To: chuck design team
Subject: kick-off, keyless drill chuck

Our drill customers want a chuck for cordless and mains hand drills, including percussion drills. Users change bits many times a day with the drill in one hand. The drill locks its own spindle, so the other hand alone must close, tighten and secure the chuck, without a key.

**Use**
- Round shanks from 1.5 to 13 mm.
- Hands give 5 to 12 Nm. Tightened with 12 Nm, the chuck must hold a 13 mm round shank against 15 Nm.
- The drills reach 100 Nm, 1,500 W and 3,000 rpm. A bit that jams must not break the chuck.
- The grip must not work loose in percussion drilling, or when the brake stops the spindle from 3,000 rpm in 20 ms.
- If the front of the running chuck rubs on the work beside the hole, that must not loosen it.
- Run-out at most 0.5 mm on a test pin.
- 50,000 tightenings at 12 Nm, in masonry dust, with no servicing beyond blowing clean.

**Fit**
- Spindle thread 1/2"-20 UNF, up to 16 mm long, with a flat shoulder.
- A left-hand M6 countersunk screw, head 12 mm across, is put in from the front and secures the chuck to the spindle.
- Fitters use a 19 mm open spanner at 40 Nm.

**Size**
- At most 48 mm in diameter and 80 mm long when closed, so that the drill still works between joists.
- At most 350 g.

**Business**
- 200,000 a year.
- Factory cost at most 8 euros. Steel bought only to be cut into chips counts against that figure.

Processes and suppliers are open. Please show which choices serve the cost, and say plainly where the design falls short.

The designer's answer:

Heights are in mm, rearward from the tips of the closed jaws.

## What one hand must achieve

**1. Load cases.** There are three:
- The hand's 12 Nm sets the clamping forces.
- The drill's 100 Nm loads the body when a bit jams.
- A braked spindle makes the outer sleeve run on. About 45 g of steel at 20 mm radius, stopped from 314 rad/s in 20 ms, gives 0.045 × 0.020² × 15,700 = 0.3 Nm. That must not turn the sleeve out of its locked position, and I want the lock between nut and body to hold ten times as much, 3 Nm.

**2. One sleeve.** Two sleeves turned against each other would need both hands. Here the spindle lock holds the body, and a single sleeve runs the jaws in, clamps and locks.

## Keeping the axis free

**3. Jaws in slanted bores, driven by a nut around them.** A central screw behind the jaws would also move them, but it stands where the M6 screw must pass. A nut around the body leaves the middle open for a 13.2 mm recess, 30 mm deep, with a 6.6 mm screw passage in its floor.

**4. Three jaws at 15°.** The jaws must move 5.95 mm outward.
- At 15° that takes 22.2 mm of axial travel and gives a closed length of 72.4 mm.
- At 10° it takes 5.95 / tan 10° = 33.7 mm. The jaws grow by 11.5 mm and the chuck passes 80 mm.
- At 20° the grip falls by a fifth (tan 21.8° / tan 26.8°, with friction 0.12 in the bores), which uses up most of the reserve over 15 Nm.

## Turning 12 Nm into grip

**5. A fine conical thread.** The lead is 1.6 mm at a mean radius of 12.8 mm, a lead angle of 1.1°. With friction 0.12, thrust = 12 / (0.0128 × (0.02 + 0.12)) = 6.7 kN, or 2.2 kN per jaw. The load flank is square to the axis, so thrust does not spread the nut. The price is 14 turns from shut to fully open.

**6. Balls behind the nut.** A plain thrust face at 17.1 mm radius would add 0.0171 × 0.12 to the divisor, and thrust would drop to 3.1 kN. Thirty 2.5 mm balls remove most of that loss, at 223 N each. They run in grooves in two whole washers of hardened O1 tool steel, so no ball crosses the joint of the nut.

**7. A split nut.** The nut's bore is 11.6 mm in radius at the front and sits in a groove behind a 15.24 mm ratchet. A whole ring cannot get there. Two halves of 16MnCr5 interlock in a vee, and a drive ring pressed on with 0.08 mm interference holds them together.

**8. Carbide only where it grips.** I estimate 4.4 kN of grip per jaw, still to be tested. Smooth steel at friction 0.12 would hold 3 × 4,400 × 0.12 × 0.0065 = 10 Nm, which is too little. Edges that bite are needed, and they must stay sharp. Two 7 mm carbide inserts in each case-hardened jaw provide them for less than jaws of solid carbide.

## A lock that needs no second movement

**9. Pawl and ratchet.** The thread is self-locking at rest, but percussion can shake friction away. The sleeve therefore has 40° of free travel against the nut. While the jaws run in, a spring detent carries the nut along. When the jaws meet the shank, the detent slips and a cam presses a pawl into 52 teeth on the body. The slot ends in the sleeve then meet three steel tongues on the drive ring. Hand torque passes through steel, about 270 N per tongue, and the plastic cam liner only works the spring.

**10. One strip for pawl and detent.** A 0.6 × 4 mm spring lies inside the drive ring, with a hump through each of two windows. The pawl's thrust goes into the edge of its window.

## Body, shell and cost

**11. Body of C45, turned from bar.** The nut's groove leaves a neck of about 180 mm² in three pillars at 9 mm radius. At 100 Nm the mean shear is 100 / (0.009 × 180) = 62 MPa. The cap's groove leaves a tube of 18.8 by 12.7 mm over the spindle thread, with 100,000 × 9.4 / 9,710 = 97 MPa at its surface. The rear of the flange is coned square to the jaw bores, so that the drill enters without wandering.

**12. Drawn sheet outside.** A sleeve turned from 44 mm bar would start as 480 g of steel and end at about 45 g. The cost aim rules that out. Sleeve (1 mm), shield (0.8 mm) and drive ring (1.2 mm) are deep-drawn. At 42.7 mm diameter, 12 Nm is 560 N at the rim, so the sleeve is knurled.

**13. A free-spinning shield.** It sits on the nose ahead of the sleeve. Work that reaches it stops the shield and does not turn the sleeve.

**14. Run-out.** The jaws have 0.04 mm play in 7 mm bores. The carbide edges are ground last, in the built chuck, turning on its own spindle thread. At the opening where they are ground, this removes the errors that bores, jaws and brazing add up.

## Making

- **Body:** turned, milled, ratchet hobbed, bores drilled; nose and teeth hardened; bores finished afterwards.
- **Jaws:** turned from rod, teeth and facets cut, carburised; hardened and ground once the inserts are brazed in.
- **Inserts:** pressed and sintered in one constant section.
- **Nut halves:** each milled from its own ring, since a cut through a shared ring loses the kerf; hardened and ground as a pair.
- **Washers:** blanked, grooved, hardened, ground.
- **Drive ring, sleeve, shield:** drawn in one thickness with round corners, and pierced after drawing where they have windows or slots.
- **Lock spring, snap ring:** bent from flat wire. The lock spring is bent soft and then hardened, for its tight humps.
- **Cage, cam liner, bearing ring, rear cap:** injection-moulded, with snap lips and barbs open along the axis, so that the moulds need no slides.
- **Bought:** the 2.5 mm balls.

## Assembly

1. Braze two inserts into each jaw.
2. Slide the jaws into the body from the rear, in order, tips level. Their teeth are offset by a third of the lead from one to the next.
3. Pass a washer, the cage with its balls, and the second washer over the nose.
4. Lay the nut halves into the groove, in mesh with the jaws.
5. Squeeze the lock spring into the drive ring, press the ring over the nut, and stake it into four holes.
6. Hot-stake the liner into the sleeve and slide both on from the front. The liner's coned mouth presses the humps in.
7. Add bearing ring, shield and snap ring.
8. Snap the cap on from the rear. Grind the gripping edges.

Thread, balls, ratchet and cams are greased for life. The gripping edges stay dry.

## Check against the brief

| Target | Verdict |
|---|---|
| Shanks 1.5 to 13 mm | Met: 1.3 mm closed, 13.2 mm open |
| One hand, no key | Met: one sleeve, one direction |
| 15 Nm on a 13 mm shank | To be tested; estimate 20 Nm |
| 100 Nm jam | To be tested; 62 MPa mean shear at the nut's groove, 97 MPa at the surface of the cap's |
| No loosening | To be tested; against 0.3 Nm the detent is estimated to hold the sleeve to 0.7 Nm, and the pawl the nut to 6 Nm |
| Front rubbing | Met from the front; a wall alongside reaches the sleeve first (42.7 against 37.2 mm across), and there, with the drill in reverse, only the detent's 0.7 Nm protects; that case stays open and needs a stiffer detent or a wider shield |
| Run-out 0.5 mm | To be tested |
| 50,000 tightenings, dust | To be tested |
| Spindle, screw, spanner | Met in size: 16 mm of full thread, 12 mm screw seat, 19 mm flats; 40 Nm on the flats to be tested |
| 48 mm diameter, 80 mm length | Met: 42.7 and 72.4 mm |
| 350 g | Met: 300 g |
| 8 euros | Not costed; drawn shells, moulded parts and small inserts serve it, the body's chips count against it; the sum, with tooling spread over 200,000 a year, is due before release |

Trade-offs, and what they leave open:
- The body's 37.4 mm flange calls for bar of about 38 mm, some 570 g, and more than half of it becomes chips. A forged blank must be priced against the bar.
- A round shank slips far below the drill's 100 Nm.
- The jaw teeth see an estimated 1,100 MPa at the root notch, so their life is finite. It must be worked out against 50,000 tightenings; if it falls short, the root must be made wider than 0.35 mm, to make room for fillets well above 0.2 mm.
- The pawl may let the nut turn back up to about 9° before it holds. That gives back 0.04 mm of thrust travel; the grip lost with it has to be calculated, and the ratchet made finer if less than 15 Nm is left.
- A thin drill held by only its last 8 mm and tightened with 12 Nm bends the jaws to an estimated 1,200 MPa. The core of 16MnCr5 bears roughly 1,000 MPa, so unless a sum through case and core clears it, the jaws need a stronger steel.
- The jaw bores come within 0.3 mm of the ratchet's roots at its rear end. If that wall cracks in hardening, the ratchet needs shallower teeth: the pawl enters only about 0.6 mm of their 1.35 mm depth.
- There are no seals, only overlapping edges and dust holes in the cap. Should dust reach the thread in the life test, the gap between shield and sleeve must get a sealing lip, too light to drag the sleeve round, and the nose a rubber cover, since the jaw bores open into the recess.

design.py (build123d, millimetres) builds the pieces and their assembly, and ends with product, the parts list, where each made piece names the folder of its shop programs. Its other words: bodies: what moves as one, the first standing still; joins: how the copies of a body hold; joints: a tree, each at 0 in the pose drawn; after: joints that move first; holds_by: the pair that keeps a setting, or hand, or load; flexible: thin and springy; stops: copies that meet at the end of a range; couples: gears, screws, belts and cables; followers: pushed along until they touch; order: each copy with the way it comes from, and how far; show: about six seconds of the product at work; stands: false if it is held, hung or bolted down; mounted: what a wall, door or bench holds; set: formed after fitting; part_of: the larger machine; limbs: a latch, tab or flap that bends as part of its piece; yearly: how many are made in a year; spec: the ratings, loads, sizes and flows of such a product.

FILE: design.py
"""Keyless single-sleeve drill chuck, 1.5 to 13 mm, with a ratchet lock. Closed, jaws down."""
from math import cos, radians, sin, tan

from build123d import *

# Heights (_Z) are counted from the jaw tips, radii (_R) from the chuck's axis.

# Jaws and inserts
JAW_ANGLE = 15
JAW_PLACES = (90, 210, 330)
JAW_BORE = 7
JAW_D = JAW_BORE - 0.04
JAW_LENGTH, TAIL_Z = 46, 42.6  # the rod as cut, and its tail as faced: it clears sleeve and cap when open
JAW_RISE = 22.2  # opens to 13.2
TIP_FILLET = 0.5
FACET_ANGLE = 120
RIDGE_R, GRIP_R = 1, 0.65  # steel ridge and ground carbide edge when closed
GROOVE_W, GROOVE_FLOOR_R, BRAZE_GAP = 2, 2.05, 0.08  # copper lies under and beside each insert
INSERT_LENGTH, INSERT_LAND, INSERT_ZS = 7, 0.8, (0.3, 8.6)  # the rear one lies over the jaw's backing
SLOPE = tan(radians(JAW_ANGLE))

# Conical right-hand buttress thread
# The load flank is square to the axis: it bears flat at every opening, and does not spread the nut.
LEAD, LEAD_ANGLE, PITCH_R = 1.6, 1.1, 1.95  # the pitch cone's radius at the jaw tips
ADDENDUM, DEDENDUM, FLANK_PLAY = 0.35, 0.5, 0.08
ROOT_W, ROOT_FILLET, BACK_ANGLE, GAP_DEPTH = 0.35, 0.2, 38, 1.3

# Nut: two halves that interlock in a vee, and are ground as a pair
NUT_R, NUT_Z, NUT_TOP_Z, NUT_CHAMFER, NUT_PLAY = 18.5, 37.3, 43.7, 1, 0.2
HALVES = {"A": 1, "B": -1}  # side of the joint, along y
JOINT_ANGLE = 30
INDENT_D, INDENT_DEPTH, INDENT_Z, INDENT_AT = 3, 0.6, 41.2, 45  # two in each half
TEETH_Z = NUT_Z - JAW_RISE  # the step that stops the jaws when open

# Thrust bearing: balls between two whole washers, so that none rolls over the nut's joint
BALL_D, BALL_COUNT, BALL_R = 2.5, 30, 17.1
RACE_R, RACE_DEPTH = 0.53 * BALL_D, 0.25
WASHER_R, WASHER_T = 18.4, 1.3
BALL_Z = NUT_TOP_Z + WASHER_T - RACE_DEPTH + BALL_D / 2
SEAT_R, SEAT_Z = 15.35, NUT_TOP_Z + WASHER_T
CAGE_R, CAGE_T, POCKET_D, POCKET_MOUTH, POCKET_LIP = 19.3, 1.6, 2.7, 2.3, 0.25  # the balls snap in

# Body
LENGTH = 72.4
NOSE_R, NOSE_Z, NOSE_CHAMFER = 10.25, 7.9, (0.8, 1.4)
FLATS_AF, FLATS_Z, FLATS_TURN = 19, 12.7, 10
RECESS_D, MOUTH_CHAMFER, RECESS_Z = 13.2, 0.6, 38  # takes shanks to 13 mm, depth
JOURNAL_R, JOURNAL_Z = 13, 20.5
MODULE, RATCHET_TEETH, SHIFT, RATCHET_Z = 0.6, 52, -1.6, 31.3  # the shift makes the hob cut radial flanks
RATCHET_R = MODULE * (RATCHET_TEETH / 2 + SHIFT + 1)
RATCHET_GAP = [(-0.5, 2.4), (0.7, 2.4), (1, 2.1), (1.25, 1.55), (2.25 * MODULE, 0.9)]  # depth and half angle
GROOVE_R, GROOVE_Z = 11.4, NUT_Z - NUT_PLAY
FLANGE_R, FLANGE_Z = 18.7, 2 * BALL_Z - NUT_TOP_Z
HUB_R, HUB_Z = 10.5, 55
SPIGOT_R, CATCH_R, CATCH_Z, CATCH_W = 10, 9.4, 58.5, 1.6  # seat and groove of the cap
SPINDLE_D, SPINDLE_PITCH, SPINDLE_DEPTH = 12.7, 1.27, 19.5  # 1/2"-20 UNF drill spindle: 16 of full thread, and the tap's lead
TAP_DRILL, TAP_DRILL_DEPTH, SPINDLE_CHAMFER = 11.5, 22, 0.5
SCREW_HOLE, SCREW_SEAT = 6.6, 12  # 90 degree seat for the drill's left-hand M6 countersunk screw

# Drive ring: case-hardened but for the rim, which is pressed over the nut and staked
RING_T, RING_R, RING_Z, RING_STEP_Z, RING_TOP_Z = 1.2, 17.15, 30.2, 36.4, NUT_TOP_Z + 1
RIM_R, RIM_FIT = 19.55, 0.08  # the fit is on the diameter
TONGUE_R, TONGUE_Z, TONGUE_ANGLE = 16.9, 26, 30
PAWL_AT, DETENT_AT = 0, 180
WINDOWS = {PAWL_AT: (-2.4, 2.3), DETENT_AT: (-2.2, 2)}  # edges along y; the second of the pawl's takes its thrust
WINDOW_PLAY = 0.15  # above and below the spring
LOCK_ANGLE = 40

# Lock spring, bent soft and then hardened: the corners of its middle line as (angle, radius, bend radius)
SPRING_T, SPRING_W, SPRING_Z = 0.6, 4, 31.7
KINK, BOW = 1.3, 15
PAWL_END = -26.5  # ground radial here, to meet the ratchet's flank squarely
SPRING_LINE = [(-27.5, 14.85, 0), (-21, 15.9, 4),  # pawl
               (-7, 16, KINK), (1, 20.4, KINK), (6.2, 15.9, KINK),  # its hump, pressed in by the cam
               (35, 18, BOW), (90, 19.1, BOW), (145, 18.55, BOW),  # back
               (174.5, 16.65, KINK), (180, 24.45, KINK), (185.4, 16.4, 0)]  # detent hump
SPRING_FREE = 12  # degrees that the middle bow is more open when free, the others less: the humps press with 12 N
SPRING_ROOT = 55  # the whole back bends; each arm is hinged here

# Sleeve
SLEEVE_R, SLEEVE_Z, SLEEVE_TOP_Z = 42.7 / 2, 26.2, 66.3
KNURL_Z, KNURL_TOP_Z, KNURL_TEETH, KNURL_ROWS, KNURL_DEPTH = 33, 64.6, 92, 44, 0.3
KNURL_R = SLEEVE_R - KNURL_DEPTH
BAND_R = KNURL_R + KNURL_DEPTH / 3  # the plain wall, from which the points are raised
SLEEVE_T = 1
TAPER_Z, TAPER_ANGLE = 31.5, 23
SLOT_R = 17.6
PEG_D, PEG_R, PEG_HEAD_D, PEG_HEAD_T = 2, 15.5, 3.4, 1

# Cam liner
LINER_R, LINER_FLOOR_Z, LINER_TOP_Z = RING_R + RING_T + 0.15, RING_Z - 0.3, 37
CAM_DEPTH, CAM_Z, LEAD_IN = 0.8, 31.3, 1.1
CAMS = {PAWL_AT + LOCK_ANGLE: 6, DETENT_AT: 3, DETENT_AT + LOCK_ANGLE: 3}  # radius of each recess

# Shield, bearing ring and snap ring
SHIELD_R, SHIELD_Z, SHIELD_TOP_Z = 18.6, 15.6, 26
CONE_Z, CONE_ANGLE = 24.5, 22
DISH_R, DISH_Z = 12.4, 17.7
SHIELD_T = 0.8
SNAP_R, SNAP_W, SNAP_T, SNAP_GAP, SNAP_FREE = 9.9, 1.3, 0.8, 15, 5  # coiled tighter than its groove
SNAP_Z = DISH_Z - 0.1 - SNAP_T

# Rear cap
CAP_R, CAP_Z, CAP_TOP_Z, CAP_FILLET = 21.1, 66.6, 71.2, 1
CAP_T, LIP_T, LIP_Z, LIP_PLAY = 1.6, 1.1, 65.1, 0.2
FINGERS, SLIT_W, BARB = 10, 1.5, 0.5
DUST_D, DUST_R = 3, 15.5
DRAFT = 1
PLAY = 0.1
UPRIGHT = (Align.CENTER, Align.CENTER, Align.MIN)


def polar(radius, angle):
    return radius * cos(radians(angle)), radius * sin(radians(angle))


def pitch_r(z):
    return PITCH_R + z * SLOPE


def sheet_section(corners, radii, thickness):
    """The section of a sheet that lies to the left of a line with rounded corners."""
    with BuildLine(mode=Mode.PRIVATE) as line:
        FilletPolyline(*corners, radius=radii)
    return Face(line.wire().offset_2d(thickness, side=Side.LEFT))


def sector(radius, angle, middle):
    """A wedge of the circle, angle degrees wide about middle."""
    with BuildLine(mode=Mode.PRIVATE) as line:
        arc = CenterArc((0, 0), radius, middle - angle / 2, angle)
        Polyline(arc @ 1, (0, 0), arc @ 0)
    return Face(line.wire())


BODY_FRONT = [(NOSE_R - NOSE_CHAMFER[0], NOSE_Z), (NOSE_R, NOSE_Z + NOSE_CHAMFER[1]), (NOSE_R, JOURNAL_Z),
              (JOURNAL_R - 0.3, JOURNAL_Z), (JOURNAL_R, JOURNAL_Z + 0.3), (JOURNAL_R, RATCHET_Z), (RATCHET_R, RATCHET_Z),
              (RATCHET_R, GROOVE_Z), (SEAT_R, SEAT_Z), (SEAT_R, FLANGE_Z), (FLANGE_R, FLANGE_Z)]
BODY_REAR = [(FLANGE_R, HUB_Z - (FLANGE_R - HUB_R) * SLOPE), (HUB_R, HUB_Z), (HUB_R, CATCH_Z), (SPIGOT_R, CATCH_Z),
             (SPIGOT_R, LENGTH - 0.6), (SPIGOT_R - 0.35, LENGTH)]
BODY_GROOVES = [(SNAP_R, SNAP_Z - 0.1, SNAP_T + 0.1), (GROOVE_R, GROOVE_Z, SEAT_Z - GROOVE_Z), (CATCH_R, CATCH_Z, CATCH_W)]  # floor, front wall, width
DRILL_POINT = tan(radians(20))
SCREW_Z = RECESS_Z + (RECESS_D - SCREW_SEAT) / 2 * DRILL_POINT
RECESS = [(RECESS_D / 2 + MOUTH_CHAMFER, NOSE_Z), (RECESS_D / 2, NOSE_Z + MOUTH_CHAMFER), (RECESS_D / 2, RECESS_Z),
          (SCREW_SEAT / 2, SCREW_Z), (SCREW_HOLE / 2, SCREW_Z + (SCREW_SEAT - SCREW_HOLE) / 2)]


def make_body():
    with BuildPart() as body:
        with BuildSketch(Plane.XZ):
            Polygon(*BODY_FRONT, *BODY_REAR, (SCREW_HOLE / 2, LENGTH), *RECESS[::-1], align=None)
            for floor, z, width in BODY_GROOVES:
                with Locations((floor, z)):
                    Rectangle(FLANGE_R, width, align=Align.MIN, mode=Mode.SUBTRACT)
            core_z = LENGTH - TAP_DRILL_DEPTH
            Polygon((0, LENGTH), (0, core_z - TAP_DRILL / 2 * DRILL_POINT), (TAP_DRILL / 2, core_z),
                    (TAP_DRILL / 2, LENGTH - SPINDLE_DEPTH), (SPINDLE_D / 2, LENGTH - SPINDLE_DEPTH),
                    (SPINDLE_D / 2, LENGTH - SPINDLE_CHAMFER), (SPINDLE_D / 2 + SPINDLE_CHAMFER, LENGTH), align=None, mode=Mode.SUBTRACT)
        revolve(axis=Axis.Z)
        with BuildSketch(Plane.XY.offset(NOSE_Z)):  # flats for a 19 mm spanner
            Circle(NOSE_R + 1)
            RegularPolygon(FLATS_AF / 2, 6, major_radius=False, rotation=FLATS_TURN + 30, mode=Mode.SUBTRACT)
        extrude(amount=FLATS_Z - NOSE_Z, mode=Mode.SUBTRACT)
        with BuildSketch(Plane.XY.offset(RATCHET_Z)):  # ratchet; a hob makes both flanks alike, so the pawl's back is the ramp
            flank = [(RATCHET_R - depth, angle) for depth, angle in RATCHET_GAP]
            with PolarLocations(0, RATCHET_TEETH, 180 / RATCHET_TEETH):
                Polygon(*[polar(r, a) for r, a in flank], *[polar(r, -a) for r, a in flank[::-1]], align=None)
        extrude(amount=GROOVE_Z - RATCHET_Z, mode=Mode.SUBTRACT)
        with PolarLocations(0, 3, JAW_PLACES[0]), Locations(Rot(Y=JAW_ANGLE)):
            Cylinder(JAW_BORE / 2, LENGTH, align=UPRIGHT, mode=Mode.SUBTRACT)
    return body.part


def thread_gap():
    """A gap between two teeth, open toward +x; its load flank lies along the x axis."""
    with BuildSketch(mode=Mode.PRIVATE) as gap:
        Polygon((0, 0), (GAP_DEPTH, 0), (GAP_DEPTH, ROOT_W + GAP_DEPTH * tan(radians(BACK_ANGLE))), (0, ROOT_W), align=None)
        fillet(gap.vertices().group_by(Axis.X)[0], ROOT_FILLET)
    return gap.face()


def relief(front, rear):
    """The thread cut down to its root cone, from a wall at front."""
    with BuildSketch(mode=Mode.PRIVATE) as cut:
        Polygon(*[(pitch_r(z - ROOT_W) - DEDENDUM, z) for z in (rear, front)], (SLEEVE_R, front), (SLEEVE_R, rear), align=None)
        fillet(cut.vertices().sort_by(Axis.X)[0], ROOT_FILLET)
    return cut.face()


def jaw_flanks(place):
    """Heights of a jaw's load flanks: a third of the lead further from jaw to jaw."""
    first = TEETH_Z + (JAW_RISE + LEAD * place / 360 - FLANK_PLAY) % LEAD
    return [first + k * LEAD for k in range(int((TAIL_Z - first) / LEAD) + 1)]


TEETH_FRAME = Pos(Z=NUT_Z) * Rot(X=LEAD_ANGLE) * Pos(Z=-NUT_Z)  # the teeth lean as the nut's thread does


def make_jaw(place):
    """A rod that leans toward +x, as it stands in the closed chuck."""
    with BuildPart() as jaw:
        with BuildSketch(Plane.XZ.rotated((0, JAW_ANGLE, 0))) as rod:
            Polygon((0, 0), (JAW_D / 2, JAW_D / 2 * SLOPE), (JAW_D / 2, JAW_LENGTH), (0, JAW_LENGTH), align=None)
            fillet(rod.vertices().sort_by(Axis.Y)[1], TIP_FILLET)
        revolve(axis=Axis((0, 0, 0), (SLOPE, 0, 1)))
        flanks, gap = jaw_flanks(place), thread_gap()
        with BuildSketch(Plane.YZ):
            Polygon(*[(pitch_r(z) + ADDENDUM, z) for z in (TEETH_Z, TAIL_Z)], (1, TAIL_Z), (1, JAW_LENGTH), (SLEEVE_R, JAW_LENGTH),
                    (SLEEVE_R, TEETH_Z), align=None)
            with Locations([(pitch_r(z) - DEDENDUM, z) for z in flanks]):
                add(gap)
            for front, rear in ((TEETH_Z, flanks[0] + ROOT_W), (flanks[-1], JAW_LENGTH)):  # no part of a tooth is left at either end
                add(relief(front, rear))
        add(TEETH_FRAME * revolve(axis=Axis.Z, mode=Mode.PRIVATE), mode=Mode.SUBTRACT)
        with BuildSketch(Plane.XY.offset(-1)):  # two facets, the ridge between them, and the groove for the inserts
            Circle(JAW_BORE)
            add(sector(2 * JAW_BORE, FACET_ANGLE, 0), mode=Mode.SUBTRACT)
            Rectangle(2 * RIDGE_R, JAW_BORE)
            Rectangle(2 * GROOVE_FLOOR_R, GROOVE_W)
        extrude(amount=JAW_LENGTH, mode=Mode.SUBTRACT)
    return jaw.part


def make_jaw_a():
    return make_jaw(JAW_PLACES[0])


def make_jaw_b():
    return make_jaw(JAW_PLACES[1])


def make_jaw_c():
    return make_jaw(JAW_PLACES[2])


def make_insert(stock=0):
    half, land, back = GROOVE_W / 2 - BRAZE_GAP, INSERT_LAND / 2, GROOVE_FLOOR_R - BRAZE_GAP
    with BuildPart() as insert:
        with BuildSketch():
            Polygon((GRIP_R, -land), (RIDGE_R, -half), (back, -half), (back, half), (RIDGE_R, half), (GRIP_R, land), align=None)
            if stock:
                with Locations((GRIP_R, 0)):
                    Rectangle(2 * stock, INSERT_LAND)
        extrude(amount=INSERT_LENGTH)
    return insert.part


def indents(radius, places):
    return [Rot(Z=place) * Pos(radius, 0, INDENT_Z) * Rot(Y=90) for place in places]


NUT_MIDDLE = (NUT_Z + NUT_TOP_Z) / 2
VEE = (NUT_MIDDLE - NUT_Z) * tan(radians(JOINT_ANGLE))
FADE = 1.2  # a chamfer takes the thin rear end of the thread down to its root
NUT_BORE = [(pitch_r(NUT_TOP_Z) + DEDENDUM, NUT_TOP_Z), (pitch_r(NUT_TOP_Z - FADE) - ADDENDUM, NUT_TOP_Z - FADE), (pitch_r(NUT_Z) - ADDENDUM, NUT_Z)]
NUT_OUTSIDE = [(NUT_R - NUT_CHAMFER, NUT_Z), (NUT_R, NUT_Z + NUT_CHAMFER), (NUT_R, NUT_TOP_Z)]


def make_nut_half(side):
    gap = thread_gap()
    with BuildPart() as half:
        with BuildSketch(Plane.XZ):
            Polygon(*NUT_BORE, *NUT_OUTSIDE, align=None)
        revolve(axis=Axis.Z)
        with BuildSketch(Plane.YZ):
            Polygon((-VEE / 2, NUT_Z), (VEE / 2, NUT_MIDDLE), (-VEE / 2, NUT_TOP_Z), (-side * SLEEVE_R, NUT_TOP_Z), (-side * SLEEVE_R, NUT_Z), align=None)
        extrude(amount=SLEEVE_R, both=True, mode=Mode.SUBTRACT)
        for turn in range(-1, 6):
            for angle in range(90 * side - 100, 90 * side + 101, 20):
                z = NUT_Z + LEAD * (turn + angle / 360)
                with BuildSketch(Plane.XZ.rotated((0, 0, angle))), Locations((pitch_r(z) + DEDENDUM, z)):
                    add(gap, rotation=180)
            loft(mode=Mode.SUBTRACT)
        with Locations(indents(NUT_R - INDENT_DEPTH, (side * INDENT_AT, side * (180 - INDENT_AT)))):
            Cylinder(INDENT_D / 2, RING_T, align=UPRIGHT, mode=Mode.SUBTRACT)
    return half.part


def make_nut_half_a():
    return make_nut_half(HALVES["A"])


def make_nut_half_b():
    return make_nut_half(HALVES["B"])


def make_ball():
    with BuildPart() as ball:
        Sphere(BALL_D / 2)
    return ball.part


def pocket_cores(side):
    """The pockets as seen from one face; the flats leave two lips there, crosswise to those of the other face."""
    with BuildPart(mode=Mode.PRIVATE) as core:
        with BuildSketch(Plane.XY.offset(side * CAGE_T / 2)):
            Circle(POCKET_D / 2)
            Rectangle(POCKET_MOUTH, 2 * POCKET_D, rotation=45 + 45 * side, mode=Mode.INTERSECT)
        extrude(amount=side * (POCKET_LIP - CAGE_T))
    return [place * core.part for place in PolarLocations(BALL_R, BALL_COUNT)]


def make_ball_cage():
    with BuildPart() as cage:
        with BuildSketch():
            Circle(CAGE_R)
            Circle(SEAT_R + PLAY, mode=Mode.SUBTRACT)
        extrude(amount=CAGE_T / 2, both=True)
        for side in (-1, 1):
            add(pocket_cores(side), mode=Mode.SUBTRACT)
    return cage.part


def make_thrust_washer():
    with BuildPart() as washer:
        with BuildSketch():
            Circle(WASHER_R)
            Circle(SEAT_R + PLAY, mode=Mode.SUBTRACT)
        extrude(amount=WASHER_T)
        with Locations((0, 0, RACE_DEPTH - RACE_R)):
            Torus(BALL_R, RACE_R, mode=Mode.SUBTRACT)
    return washer.part


RING_LINE = [(JOURNAL_R + PLAY, TONGUE_Z), (TONGUE_R, TONGUE_Z), (RING_R + RING_T, RING_Z - 0.5), (RING_R + RING_T, RING_STEP_Z),
             (RIM_R, RING_STEP_Z + RIM_R - RING_R - RING_T), (RIM_R, RING_TOP_Z)]
RING_BENDS = [2 * RING_T, 2 * RING_T, RING_T, 2 * RING_T]
RIM_BORE_R, RIM_Z = NUT_R - RIM_FIT / 2, NUT_Z + 0.9


def make_drive_ring(indented=True):
    with BuildPart() as ring:
        with BuildSketch(Plane.XZ):
            add(sheet_section(RING_LINE, RING_BENDS, RING_T))
            with Locations((0, RIM_Z)):
                Rectangle(RIM_BORE_R, RING_TOP_Z, align=Align.MIN, mode=Mode.SUBTRACT)
        revolve(axis=Axis.Z)
        with BuildSketch(Plane.XY.offset(TONGUE_Z)):  # three tongues are left standing
            add([sector(SLEEVE_R, 120 - TONGUE_ANGLE, place + 60) for place in JAW_PLACES])
        extrude(amount=RING_Z - TONGUE_Z, mode=Mode.SUBTRACT)
        for place, (first, second) in WINDOWS.items():
            with Locations((polar(RING_R, place)[0], (first + second) / 2, SPRING_Z + SPRING_W / 2)):
                Box(4 * RING_T, second - first, SPRING_W + 2 * WINDOW_PLAY, mode=Mode.SUBTRACT)
        if indented:  # the rim is staked into four holes of the nut
            places = range(INDENT_AT, 360, 90)
            with Locations(indents(NUT_R - INDENT_DEPTH, places)):
                Cylinder(INDENT_D / 2, RING_T, align=UPRIGHT)
            with Locations(indents(RIM_R - INDENT_DEPTH, places)):
                Cylinder(INDENT_D / 2 - PLAY, RING_T, align=UPRIGHT, mode=Mode.SUBTRACT)
    return ring.part


def make_lock_spring():
    with BuildPart() as spring:
        with BuildSketch():
            with BuildLine():
                FilletPolyline([polar(r, a) for a, r, _ in SPRING_LINE], radius=[bend for *_, bend in SPRING_LINE[1:-1]])
            trace(line_width=SPRING_T)
            add(sector(SLEEVE_R, 10, PAWL_END - 5), mode=Mode.SUBTRACT)
        extrude(amount=SPRING_W)
    return spring.part


TAPER_END_R = BAND_R - (TAPER_Z - SLEEVE_Z) * tan(radians(TAPER_ANGLE))
SLEEVE_LINE = [(JOURNAL_R + PLAY, SLEEVE_Z), (TAPER_END_R, SLEEVE_Z), (BAND_R, TAPER_Z), (BAND_R, SLEEVE_TOP_Z)]
SLEEVE_BENDS = [2 * SLEEVE_T, 3 * SLEEVE_T]
SLEEVE_BORE_R = BAND_R - SLEEVE_T
SLOT_PLACES = [place + LOCK_ANGLE // 2 for place in JAW_PLACES]


def knurled_wall():
    """Rows of facets from one ring of the knurl's points to the next, each turned by half a pitch."""
    height, turn = (KNURL_TOP_Z - KNURL_Z) / KNURL_ROWS, 180 / KNURL_TEETH
    front, rear = [[(*polar(SLEEVE_R if (k + ring) % 2 else KNURL_R, k * turn), ring * height) for k in range(2 * KNURL_TEETH)]
                   for ring in (0, 1)]
    facets = [(front[k], rear[k + side], point) for k in range(0, 2 * KNURL_TEETH, 2) for side in (-1, 1) for point in (front[k + side], rear[k])]
    row = Solid(Shell([Face(Wire.make_polygon(corners)) for corners in (*facets, front, rear)])) - Solid.make_cylinder(SLEEVE_BORE_R, height)
    first, *others = [Pos(Z=KNURL_Z + k * height) * Rot(Z=k * turn) * row for k in range(KNURL_ROWS)]
    return first.fuse(*others, glue=True)


def make_sleeve(knurled=True):
    with BuildPart() as sleeve:
        with BuildSketch(Plane.XZ):
            add(sheet_section(SLEEVE_LINE, SLEEVE_BENDS, SLEEVE_T))
        revolve(axis=Axis.Z)
        with BuildSketch(Plane.XY.offset(SLEEVE_Z)):
            add([sector(SLOT_R, TONGUE_ANGLE + LOCK_ANGLE, place) for place in SLOT_PLACES])
            with PolarLocations(PEG_R, 3, SLOT_PLACES[0] + 60):
                Circle(PEG_D / 2 + PLAY)
        extrude(amount=2 * SLEEVE_T, mode=Mode.SUBTRACT)
        if knurled:
            with Locations((0, 0, KNURL_Z)):
                Cylinder(SLEEVE_R, KNURL_TOP_Z - KNURL_Z, align=UPRIGHT, mode=Mode.SUBTRACT)
            add(knurled_wall(), clean=False)
    return sleeve.part


def make_cam_liner(staked=True):
    foot_z, outer = SLEEVE_Z + SLEEVE_T, SLEEVE_BORE_R - PLAY / 2
    with BuildPart() as liner:
        with BuildSketch(Plane.XZ):  # the mouth is coned, to press the spring's humps in as the sleeve goes on
            Polygon((JOURNAL_R + 0.4, foot_z), (SLOT_R + 0.15, foot_z), (SLOT_R + 0.75, foot_z + 0.55), (outer, TAPER_Z + 0.3),
                    (outer, LINER_TOP_Z), (LINER_R + LEAD_IN, LINER_TOP_Z), (LINER_R + 0.05, LINER_TOP_Z - LEAD_IN),
                    (LINER_R, LINER_FLOOR_Z), (JOURNAL_R + 0.4, LINER_FLOOR_Z), align=None)
        revolve(axis=Axis.Z)
        with BuildSketch(Plane.XY.offset(foot_z)):  # three feet, narrower than the sleeve's lugs: the tongues meet steel
            add([sector(SLEEVE_R, TONGUE_ANGLE + LOCK_ANGLE + 4, place) for place in SLOT_PLACES])
        extrude(amount=LINER_FLOOR_Z - foot_z, mode=Mode.SUBTRACT)
        for place, radius in CAMS.items():  # the pawl's recess and the detent's two seats, thrice: any tongue suits any slot
            with Locations((0, 0, CAM_Z)), PolarLocations(LINER_R + CAM_DEPTH - radius, 3, place):
                Cone(radius, radius + 0.05, LINER_TOP_Z - CAM_Z, align=UPRIGHT, mode=Mode.SUBTRACT)
        with Locations((0, 0, SLEEVE_Z)), PolarLocations(PEG_R, 3, SLOT_PLACES[0] + 60):  # pegs, hot-staked through the sleeve
            Cylinder(PEG_D / 2, SLEEVE_T, align=UPRIGHT)
            head_d = PEG_HEAD_D if staked else PEG_D
            Cylinder(head_d / 2, PEG_HEAD_T * (PEG_HEAD_D / head_d) ** 2, align=(Align.CENTER, Align.CENTER, Align.MAX))
    return liner.part


SHIELD_LINE = [(NOSE_R + PLAY, DISH_Z), (DISH_R, DISH_Z), (DISH_R + 0.3, SHIELD_Z),
               (SHIELD_R - (CONE_Z - SHIELD_Z) * tan(radians(CONE_ANGLE)), SHIELD_Z), (SHIELD_R, CONE_Z), (SHIELD_R, SHIELD_TOP_Z)]
SHIELD_BENDS = [0.6, 1.4, 1.4, 4]


def make_shield():
    with BuildPart() as shield:
        with BuildSketch(Plane.XZ):
            add(sheet_section(SHIELD_LINE, SHIELD_BENDS, SHIELD_T))
        revolve(axis=Axis.Z)
    return shield.part


def make_bearing_ring():
    with BuildPart() as ring:
        with BuildSketch():
            Circle(JOURNAL_R - 0.4)
            Circle(NOSE_R + PLAY, mode=Mode.SUBTRACT)
        extrude(amount=JOURNAL_Z - DISH_Z - SHIELD_T)
    return ring.part


def make_snap_ring():
    with BuildPart() as ring:
        with BuildSketch(Plane.XZ), Locations((SNAP_R, 0)):
            Rectangle(SNAP_W, SNAP_T, align=Align.MIN)
        revolve(axis=Axis.Z, revolution_arc=360 - SNAP_GAP)
    return ring.part


FINGER_R, BARB_Z = SPIGOT_R + PLAY / 2, CATCH_Z + CATCH_W - 0.15
CAP_BORE = [(FINGER_R + 0.15, CAP_TOP_Z), (FINGER_R, BARB_Z), (FINGER_R - BARB, BARB_Z), (FINGER_R - BARB, BARB_Z - 0.5)]


def make_rear_cap():
    lean, under, lip = tan(radians(DRAFT)) * (CAP_TOP_Z - CAP_Z), CAP_TOP_Z - CAP_T, SLEEVE_BORE_R - LIP_PLAY
    with BuildPart() as cap:
        with BuildSketch(Plane.XZ) as section:
            Polygon((CAP_R, CAP_Z), (CAP_R - lean, CAP_TOP_Z), *CAP_BORE, (SPIGOT_R, CATCH_Z), (SPIGOT_R + LIP_T, CATCH_Z),
                    (SPIGOT_R + LIP_T + 0.25, under), (lip - LIP_T - lean, under), (lip - LIP_T, LIP_Z), (lip - 0.3, LIP_Z),
                    (lip, LIP_Z + 0.4), (lip, CAP_Z), align=None)
            fillet(section.vertices().group_by(Axis.Y)[-1].sort_by(Axis.X)[-1], CAP_FILLET)
            fillet(section.vertices().filter_by_position(Axis.Y, under, under), 0.4)
        revolve(axis=Axis.Z)
        with BuildSketch(Plane.XY.offset(under - 0.5)), PolarLocations(FINGER_R, FINGERS):  # slits between the snap fingers
            Rectangle(4 * LIP_T, SLIT_W)
        extrude(amount=-(under - CATCH_Z), taper=-DRAFT, mode=Mode.SUBTRACT)
        with Locations((0, 0, CAP_TOP_Z)), PolarLocations(DUST_R, 3, JAW_PLACES[0]):
            Hole(DUST_D / 2)
    return cap.part


if __name__ == "__main__":
    insert, ball, washer = make_insert(), make_ball(), make_thrust_washer()
    assembly = Compound(children=[
        Location() * make_body(),  # Body-1
        Rot(Z=JAW_PLACES[0]) * make_jaw_a(),  # Jaw A-1
        Rot(Z=JAW_PLACES[1]) * make_jaw_b(),  # Jaw B-1
        Rot(Z=JAW_PLACES[2]) * make_jaw_c(),  # Jaw C-1
        *[Rot(Z=place) * Pos(Z=z) * insert for place in JAW_PLACES for z in INSERT_ZS],  # Insert
        Location() * make_nut_half_a(),  # Nut half A-1
        Location() * make_nut_half_b(),  # Nut half B-1
        *[Pos(Z=BALL_Z) * place * ball for place in PolarLocations(BALL_R, BALL_COUNT)],  # Ball
        Pos(Z=BALL_Z) * make_ball_cage(),  # Ball cage-1
        Pos(Z=FLANGE_Z - WASHER_T) * washer,  # Thrust washer-1
        Pos(Z=SEAT_Z) * Rot(X=180) * washer,  # Thrust washer-2
        Location() * make_drive_ring(),  # Drive ring-1
        Pos(Z=SPRING_Z) * make_lock_spring(),  # Lock spring-1
        Location() * make_cam_liner(),  # Cam liner-1
        Location() * make_sleeve(),  # Sleeve-1
        Pos(Z=DISH_Z + SHIELD_T) * make_bearing_ring(),  # Bearing ring-1
        Location() * make_shield(),  # Shield-1
        Pos(Z=SNAP_Z) * make_snap_ring(),  # Snap ring-1
        Location() * make_rear_cap(),  # Rear cap-1
    ])

CASE_STEEL, BLACK_OXIDE = "case-hardening steel 16MnCr5", "#5c6773 blackened steel"
JAWS = dict(zip("ABC", JAW_PLACES))
BALLS = [f"Ball-{k + 1}" for k in range(BALL_COUNT)]
INSERTS = {j: [f"Insert-{2 * k + 1}", f"Insert-{2 * k + 2}"] for k, j in enumerate(JAWS)}
OPEN = round(360 * JAW_RISE / LEAD)
STROKE = JAW_RISE / cos(radians(JAW_ANGLE))
ROOT_X, ROOT_Y = polar(RING_R - SPRING_T - PLAY, SPRING_ROOT)
FRONT, REAR = [0, 0, -1], [0, 0, 1]


def jaw_way(place):
    return [*polar(sin(radians(JAW_ANGLE)), place), cos(radians(JAW_ANGLE))]


product = {
    "name": "Keyless drill chuck 1.5-13 mm",
    "yearly": 200000,
    "pieces": {
        "Body": {"folder": "body", "material": "steel C45", "finish": "steel"},
        **{f"Jaw {j}": {"folder": f"jaw_{j.lower()}", "material": CASE_STEEL, "finish": "#747a82 polished steel"} for j in JAWS},
        "Insert": {"folder": "insert", "material": "tungsten carbide", "finish": "steel"},
        **{f"Nut half {h}": {"folder": f"nut_half_{h.lower()}", "material": CASE_STEEL, "finish": "steel"} for h in HALVES},
        "Ball": {"bought": "BALL 2.5"},
        "Ball cage": {"folder": "ball_cage", "material": "PA6", "finish": "black plastic"},
        "Thrust washer": {"folder": "thrust_washer", "material": "tool steel O1", "finish": "steel"},
        "Drive ring": {"folder": "drive_ring", "material": CASE_STEEL, "finish": "steel", "set": True},
        "Lock spring": {"folder": "lock_spring", "material": "spring steel", "finish": "steel", "flexible": True},
        "Cam liner": {"folder": "cam_liner", "material": "PA6-GF30", "finish": "red plastic", "set": True},
        "Sleeve": {"folder": "sleeve", "material": "steel DC01", "finish": BLACK_OXIDE},
        "Bearing ring": {"folder": "bearing_ring", "material": "acetal (POM)", "finish": "black plastic"},
        "Shield": {"folder": "shield", "material": "steel DC01", "finish": BLACK_OXIDE},
        "Snap ring": {"folder": "snap_ring", "material": "spring steel", "finish": "blackened steel", "flexible": True},
        "Rear cap": {"folder": "rear_cap", "material": "PA6", "finish": "#454b55 plastic"},
    },
    "bodies": {
        "body": ["Body-1"],  # with the rear cap, which can turn on it but has no need to
        "nut": ["Nut half A-1", "Nut half B-1", "Thrust washer-2", "Drive ring-1", "Lock spring-1"],
        "sleeve": ["Sleeve-1", "Cam liner-1"],
        "shield": ["Shield-1"],
        "cage": ["Ball cage-1", *BALLS],  # the balls roll, and take the cage round at half the nut's speed
        **{f"jaw {j}": [f"Jaw {j}-1", *INSERTS[j]] for j in JAWS},
    },
    "joins": [
        *[[insert, f"Jaw {j}-1", "braze"] for j in JAWS for insert in INSERTS[j]],
        *[["Drive ring-1", f"Nut half {h}-1", how] for h in HALVES for how in ("press", "stake")],
        *[[ball, "Ball cage-1", "snap"] for ball in BALLS],
        ["Lock spring-1", "Drive ring-1", "snap"],
        ["Cam liner-1", "Sleeve-1", "stake"],
        ["Snap ring-1", "Body-1", "snap"],
        ["Rear cap-1", "Body-1", "snap"],
    ],
    "joints": [
        # The thread locks itself at every opening; the pawl drops in on any shank, and clicks on as it is tightened
        {"name": "open", "type": "hinge", "on": "body", "moves": "nut", "at": [0, 0, NUT_Z], "axis": FRONT, "range": [0, OPEN],
         "after": {"unlock": LOCK_ANGLE}, "holds_by": ["pawl", "Body-1"]},
        {"name": "unlock", "type": "hinge", "on": "nut", "moves": "sleeve", "at": [0, 0, SPRING_Z], "axis": FRONT,
         "range": [0, LOCK_ANGLE], "holds_by": ["Lock spring-1", "Cam liner-1"]},
        {"name": "shield", "type": "hinge", "on": "body", "moves": "shield", "at": [0, 0, DISH_Z], "axis": REAR},
        {"name": "cage", "type": "hinge", "on": "body", "moves": "cage", "at": [0, 0, SEAT_Z], "axis": FRONT},
        *[{"name": f"jaw {j}", "type": "slide", "on": "body", "moves": f"jaw {j}", "at": [NUT_Z * v for v in jaw_way(place)],
           "axis": jaw_way(place), "range": [0, STROKE]} for j, place in JAWS.items()],
    ],
    "couples": [{"follows": f"jaw {j}", "drive": "open", "ratio": STROKE / OPEN,
                 "between": [f"Jaw {j}-1", f"Nut half {h}-1"]} for j, h in zip(JAWS, "ABB")],
    "limbs": [
        {"name": "pawl", "of": "Lock spring-1", "box": [[ROOT_X, -CAP_R, -1], [CAP_R, CAP_R, SPRING_W + 1]],
         "at": [ROOT_X, ROOT_Y, 0], "axis": FRONT, "range": [-3.6, 0.5]},
        {"name": "detent", "of": "Lock spring-1", "box": [[-CAP_R, -CAP_R, -1], [-ROOT_X, CAP_R, SPRING_W + 1]],
         "at": [-ROOT_X, ROOT_Y, 0], "axis": REAR, "range": [-0.5, 3.6]},
    ],
    "followers": [{"joint": arm, "between": [arm, "Cam liner-1"], "toward": -1} for arm in ("pawl", "detent")],
    "stops": [
        *[{"joint": f"jaw {j}", "at": 0, "between": [f"Jaw {j}-1", f"Jaw {other}-1"]} for j, other in zip(JAWS, "BCA")],
        *[{"joint": f"jaw {j}", "at": STROKE, "between": [f"Jaw {j}-1", f"Nut half {h}-1"]} for j, h in zip(JAWS, "AAB")],
        *[{"joint": "unlock", "at": end, "between": ["Sleeve-1", "Drive ring-1"]} for end in (0, LOCK_ANGLE)],
    ],
    "order": [
        *[{"group": f"jaw {j}", "steps": [{"put": [f"Jaw {j}-1"]}, {"put": INSERTS[j], "from": [*polar(-1, place), 0], "travel": 5}]}
          for j, place in JAWS.items()],
        {"put": ["Body-1"]},
        *[{"put": [f"@jaw {j}"], "from": jaw_way(place), "travel": 80} for j, place in JAWS.items()],
        # Balls, thread, jaw bores, ratchet and cams are greased for life; the gripping edges stay dry.
        {"put": ["Thrust washer-1"], "from": FRONT, "travel": 50},
        {"group": "balls", "steps": [{"put": ["Ball cage-1"]}, {"put": BALLS, "from": FRONT, "travel": 5}]},
        {"put": ["@balls"], "from": FRONT, "travel": 50},
        {"put": ["Thrust washer-2"], "from": FRONT, "travel": 50},
        *[{"put": [f"Nut half {h}-1"], "from": [0, side, 0], "travel": 25} for h, side in HALVES.items()],
        # The spring is squeezed shut to enter the ring
        {"group": "ring", "steps": [{"put": ["Drive ring-1"]}, {"put": ["Lock spring-1"], "path": [[0.4, 0, 0], [0, 0, 15]]}]},
        {"put": ["@ring"], "from": FRONT, "travel": 45},
        {"group": "sleeve", "steps": [{"put": ["Sleeve-1"]}, {"put": ["Cam liner-1"], "from": REAR, "travel": 45}]},
        {"put": ["@sleeve"], "from": FRONT, "travel": 70},
        {"put": ["Bearing ring-1"], "from": FRONT, "travel": 25},
        {"put": ["Shield-1"], "from": FRONT, "travel": 30},
        {"put": ["Snap ring-1"], "from": FRONT, "travel": 20},
        {"put": ["Rear cap-1"], "from": REAR, "travel": 18},
    ],
    "show": [{"move": {"unlock": LOCK_ANGLE}, "seconds": 0.5}, {"move": {"open": OPEN}, "seconds": 2.5},
             {"move": {"open": 0}, "seconds": 2.5}, {"move": {"unlock": 0}, "seconds": 0.5}],
    "stands": False,
    "mounted": ["Body-1"],
    "part_of": "hand drill",
    "spec": {"size": [2 * SLEEVE_R, 2 * SLEEVE_R, LENGTH], "grams": 300, "mates": [["Body-1", "1/2-20 UNF"]],
             "work": [{"drive": "open", "by": "hand", "out": "jaw A", "travel": round(STROKE, 1), "newtons": 2200}],  # each jaw, at 12 Nm
             "loads": [{"joint": "unlock", "newton_metres": 12}]},  # the hand on the sleeve, taken by the tongues at either end of its travel
}
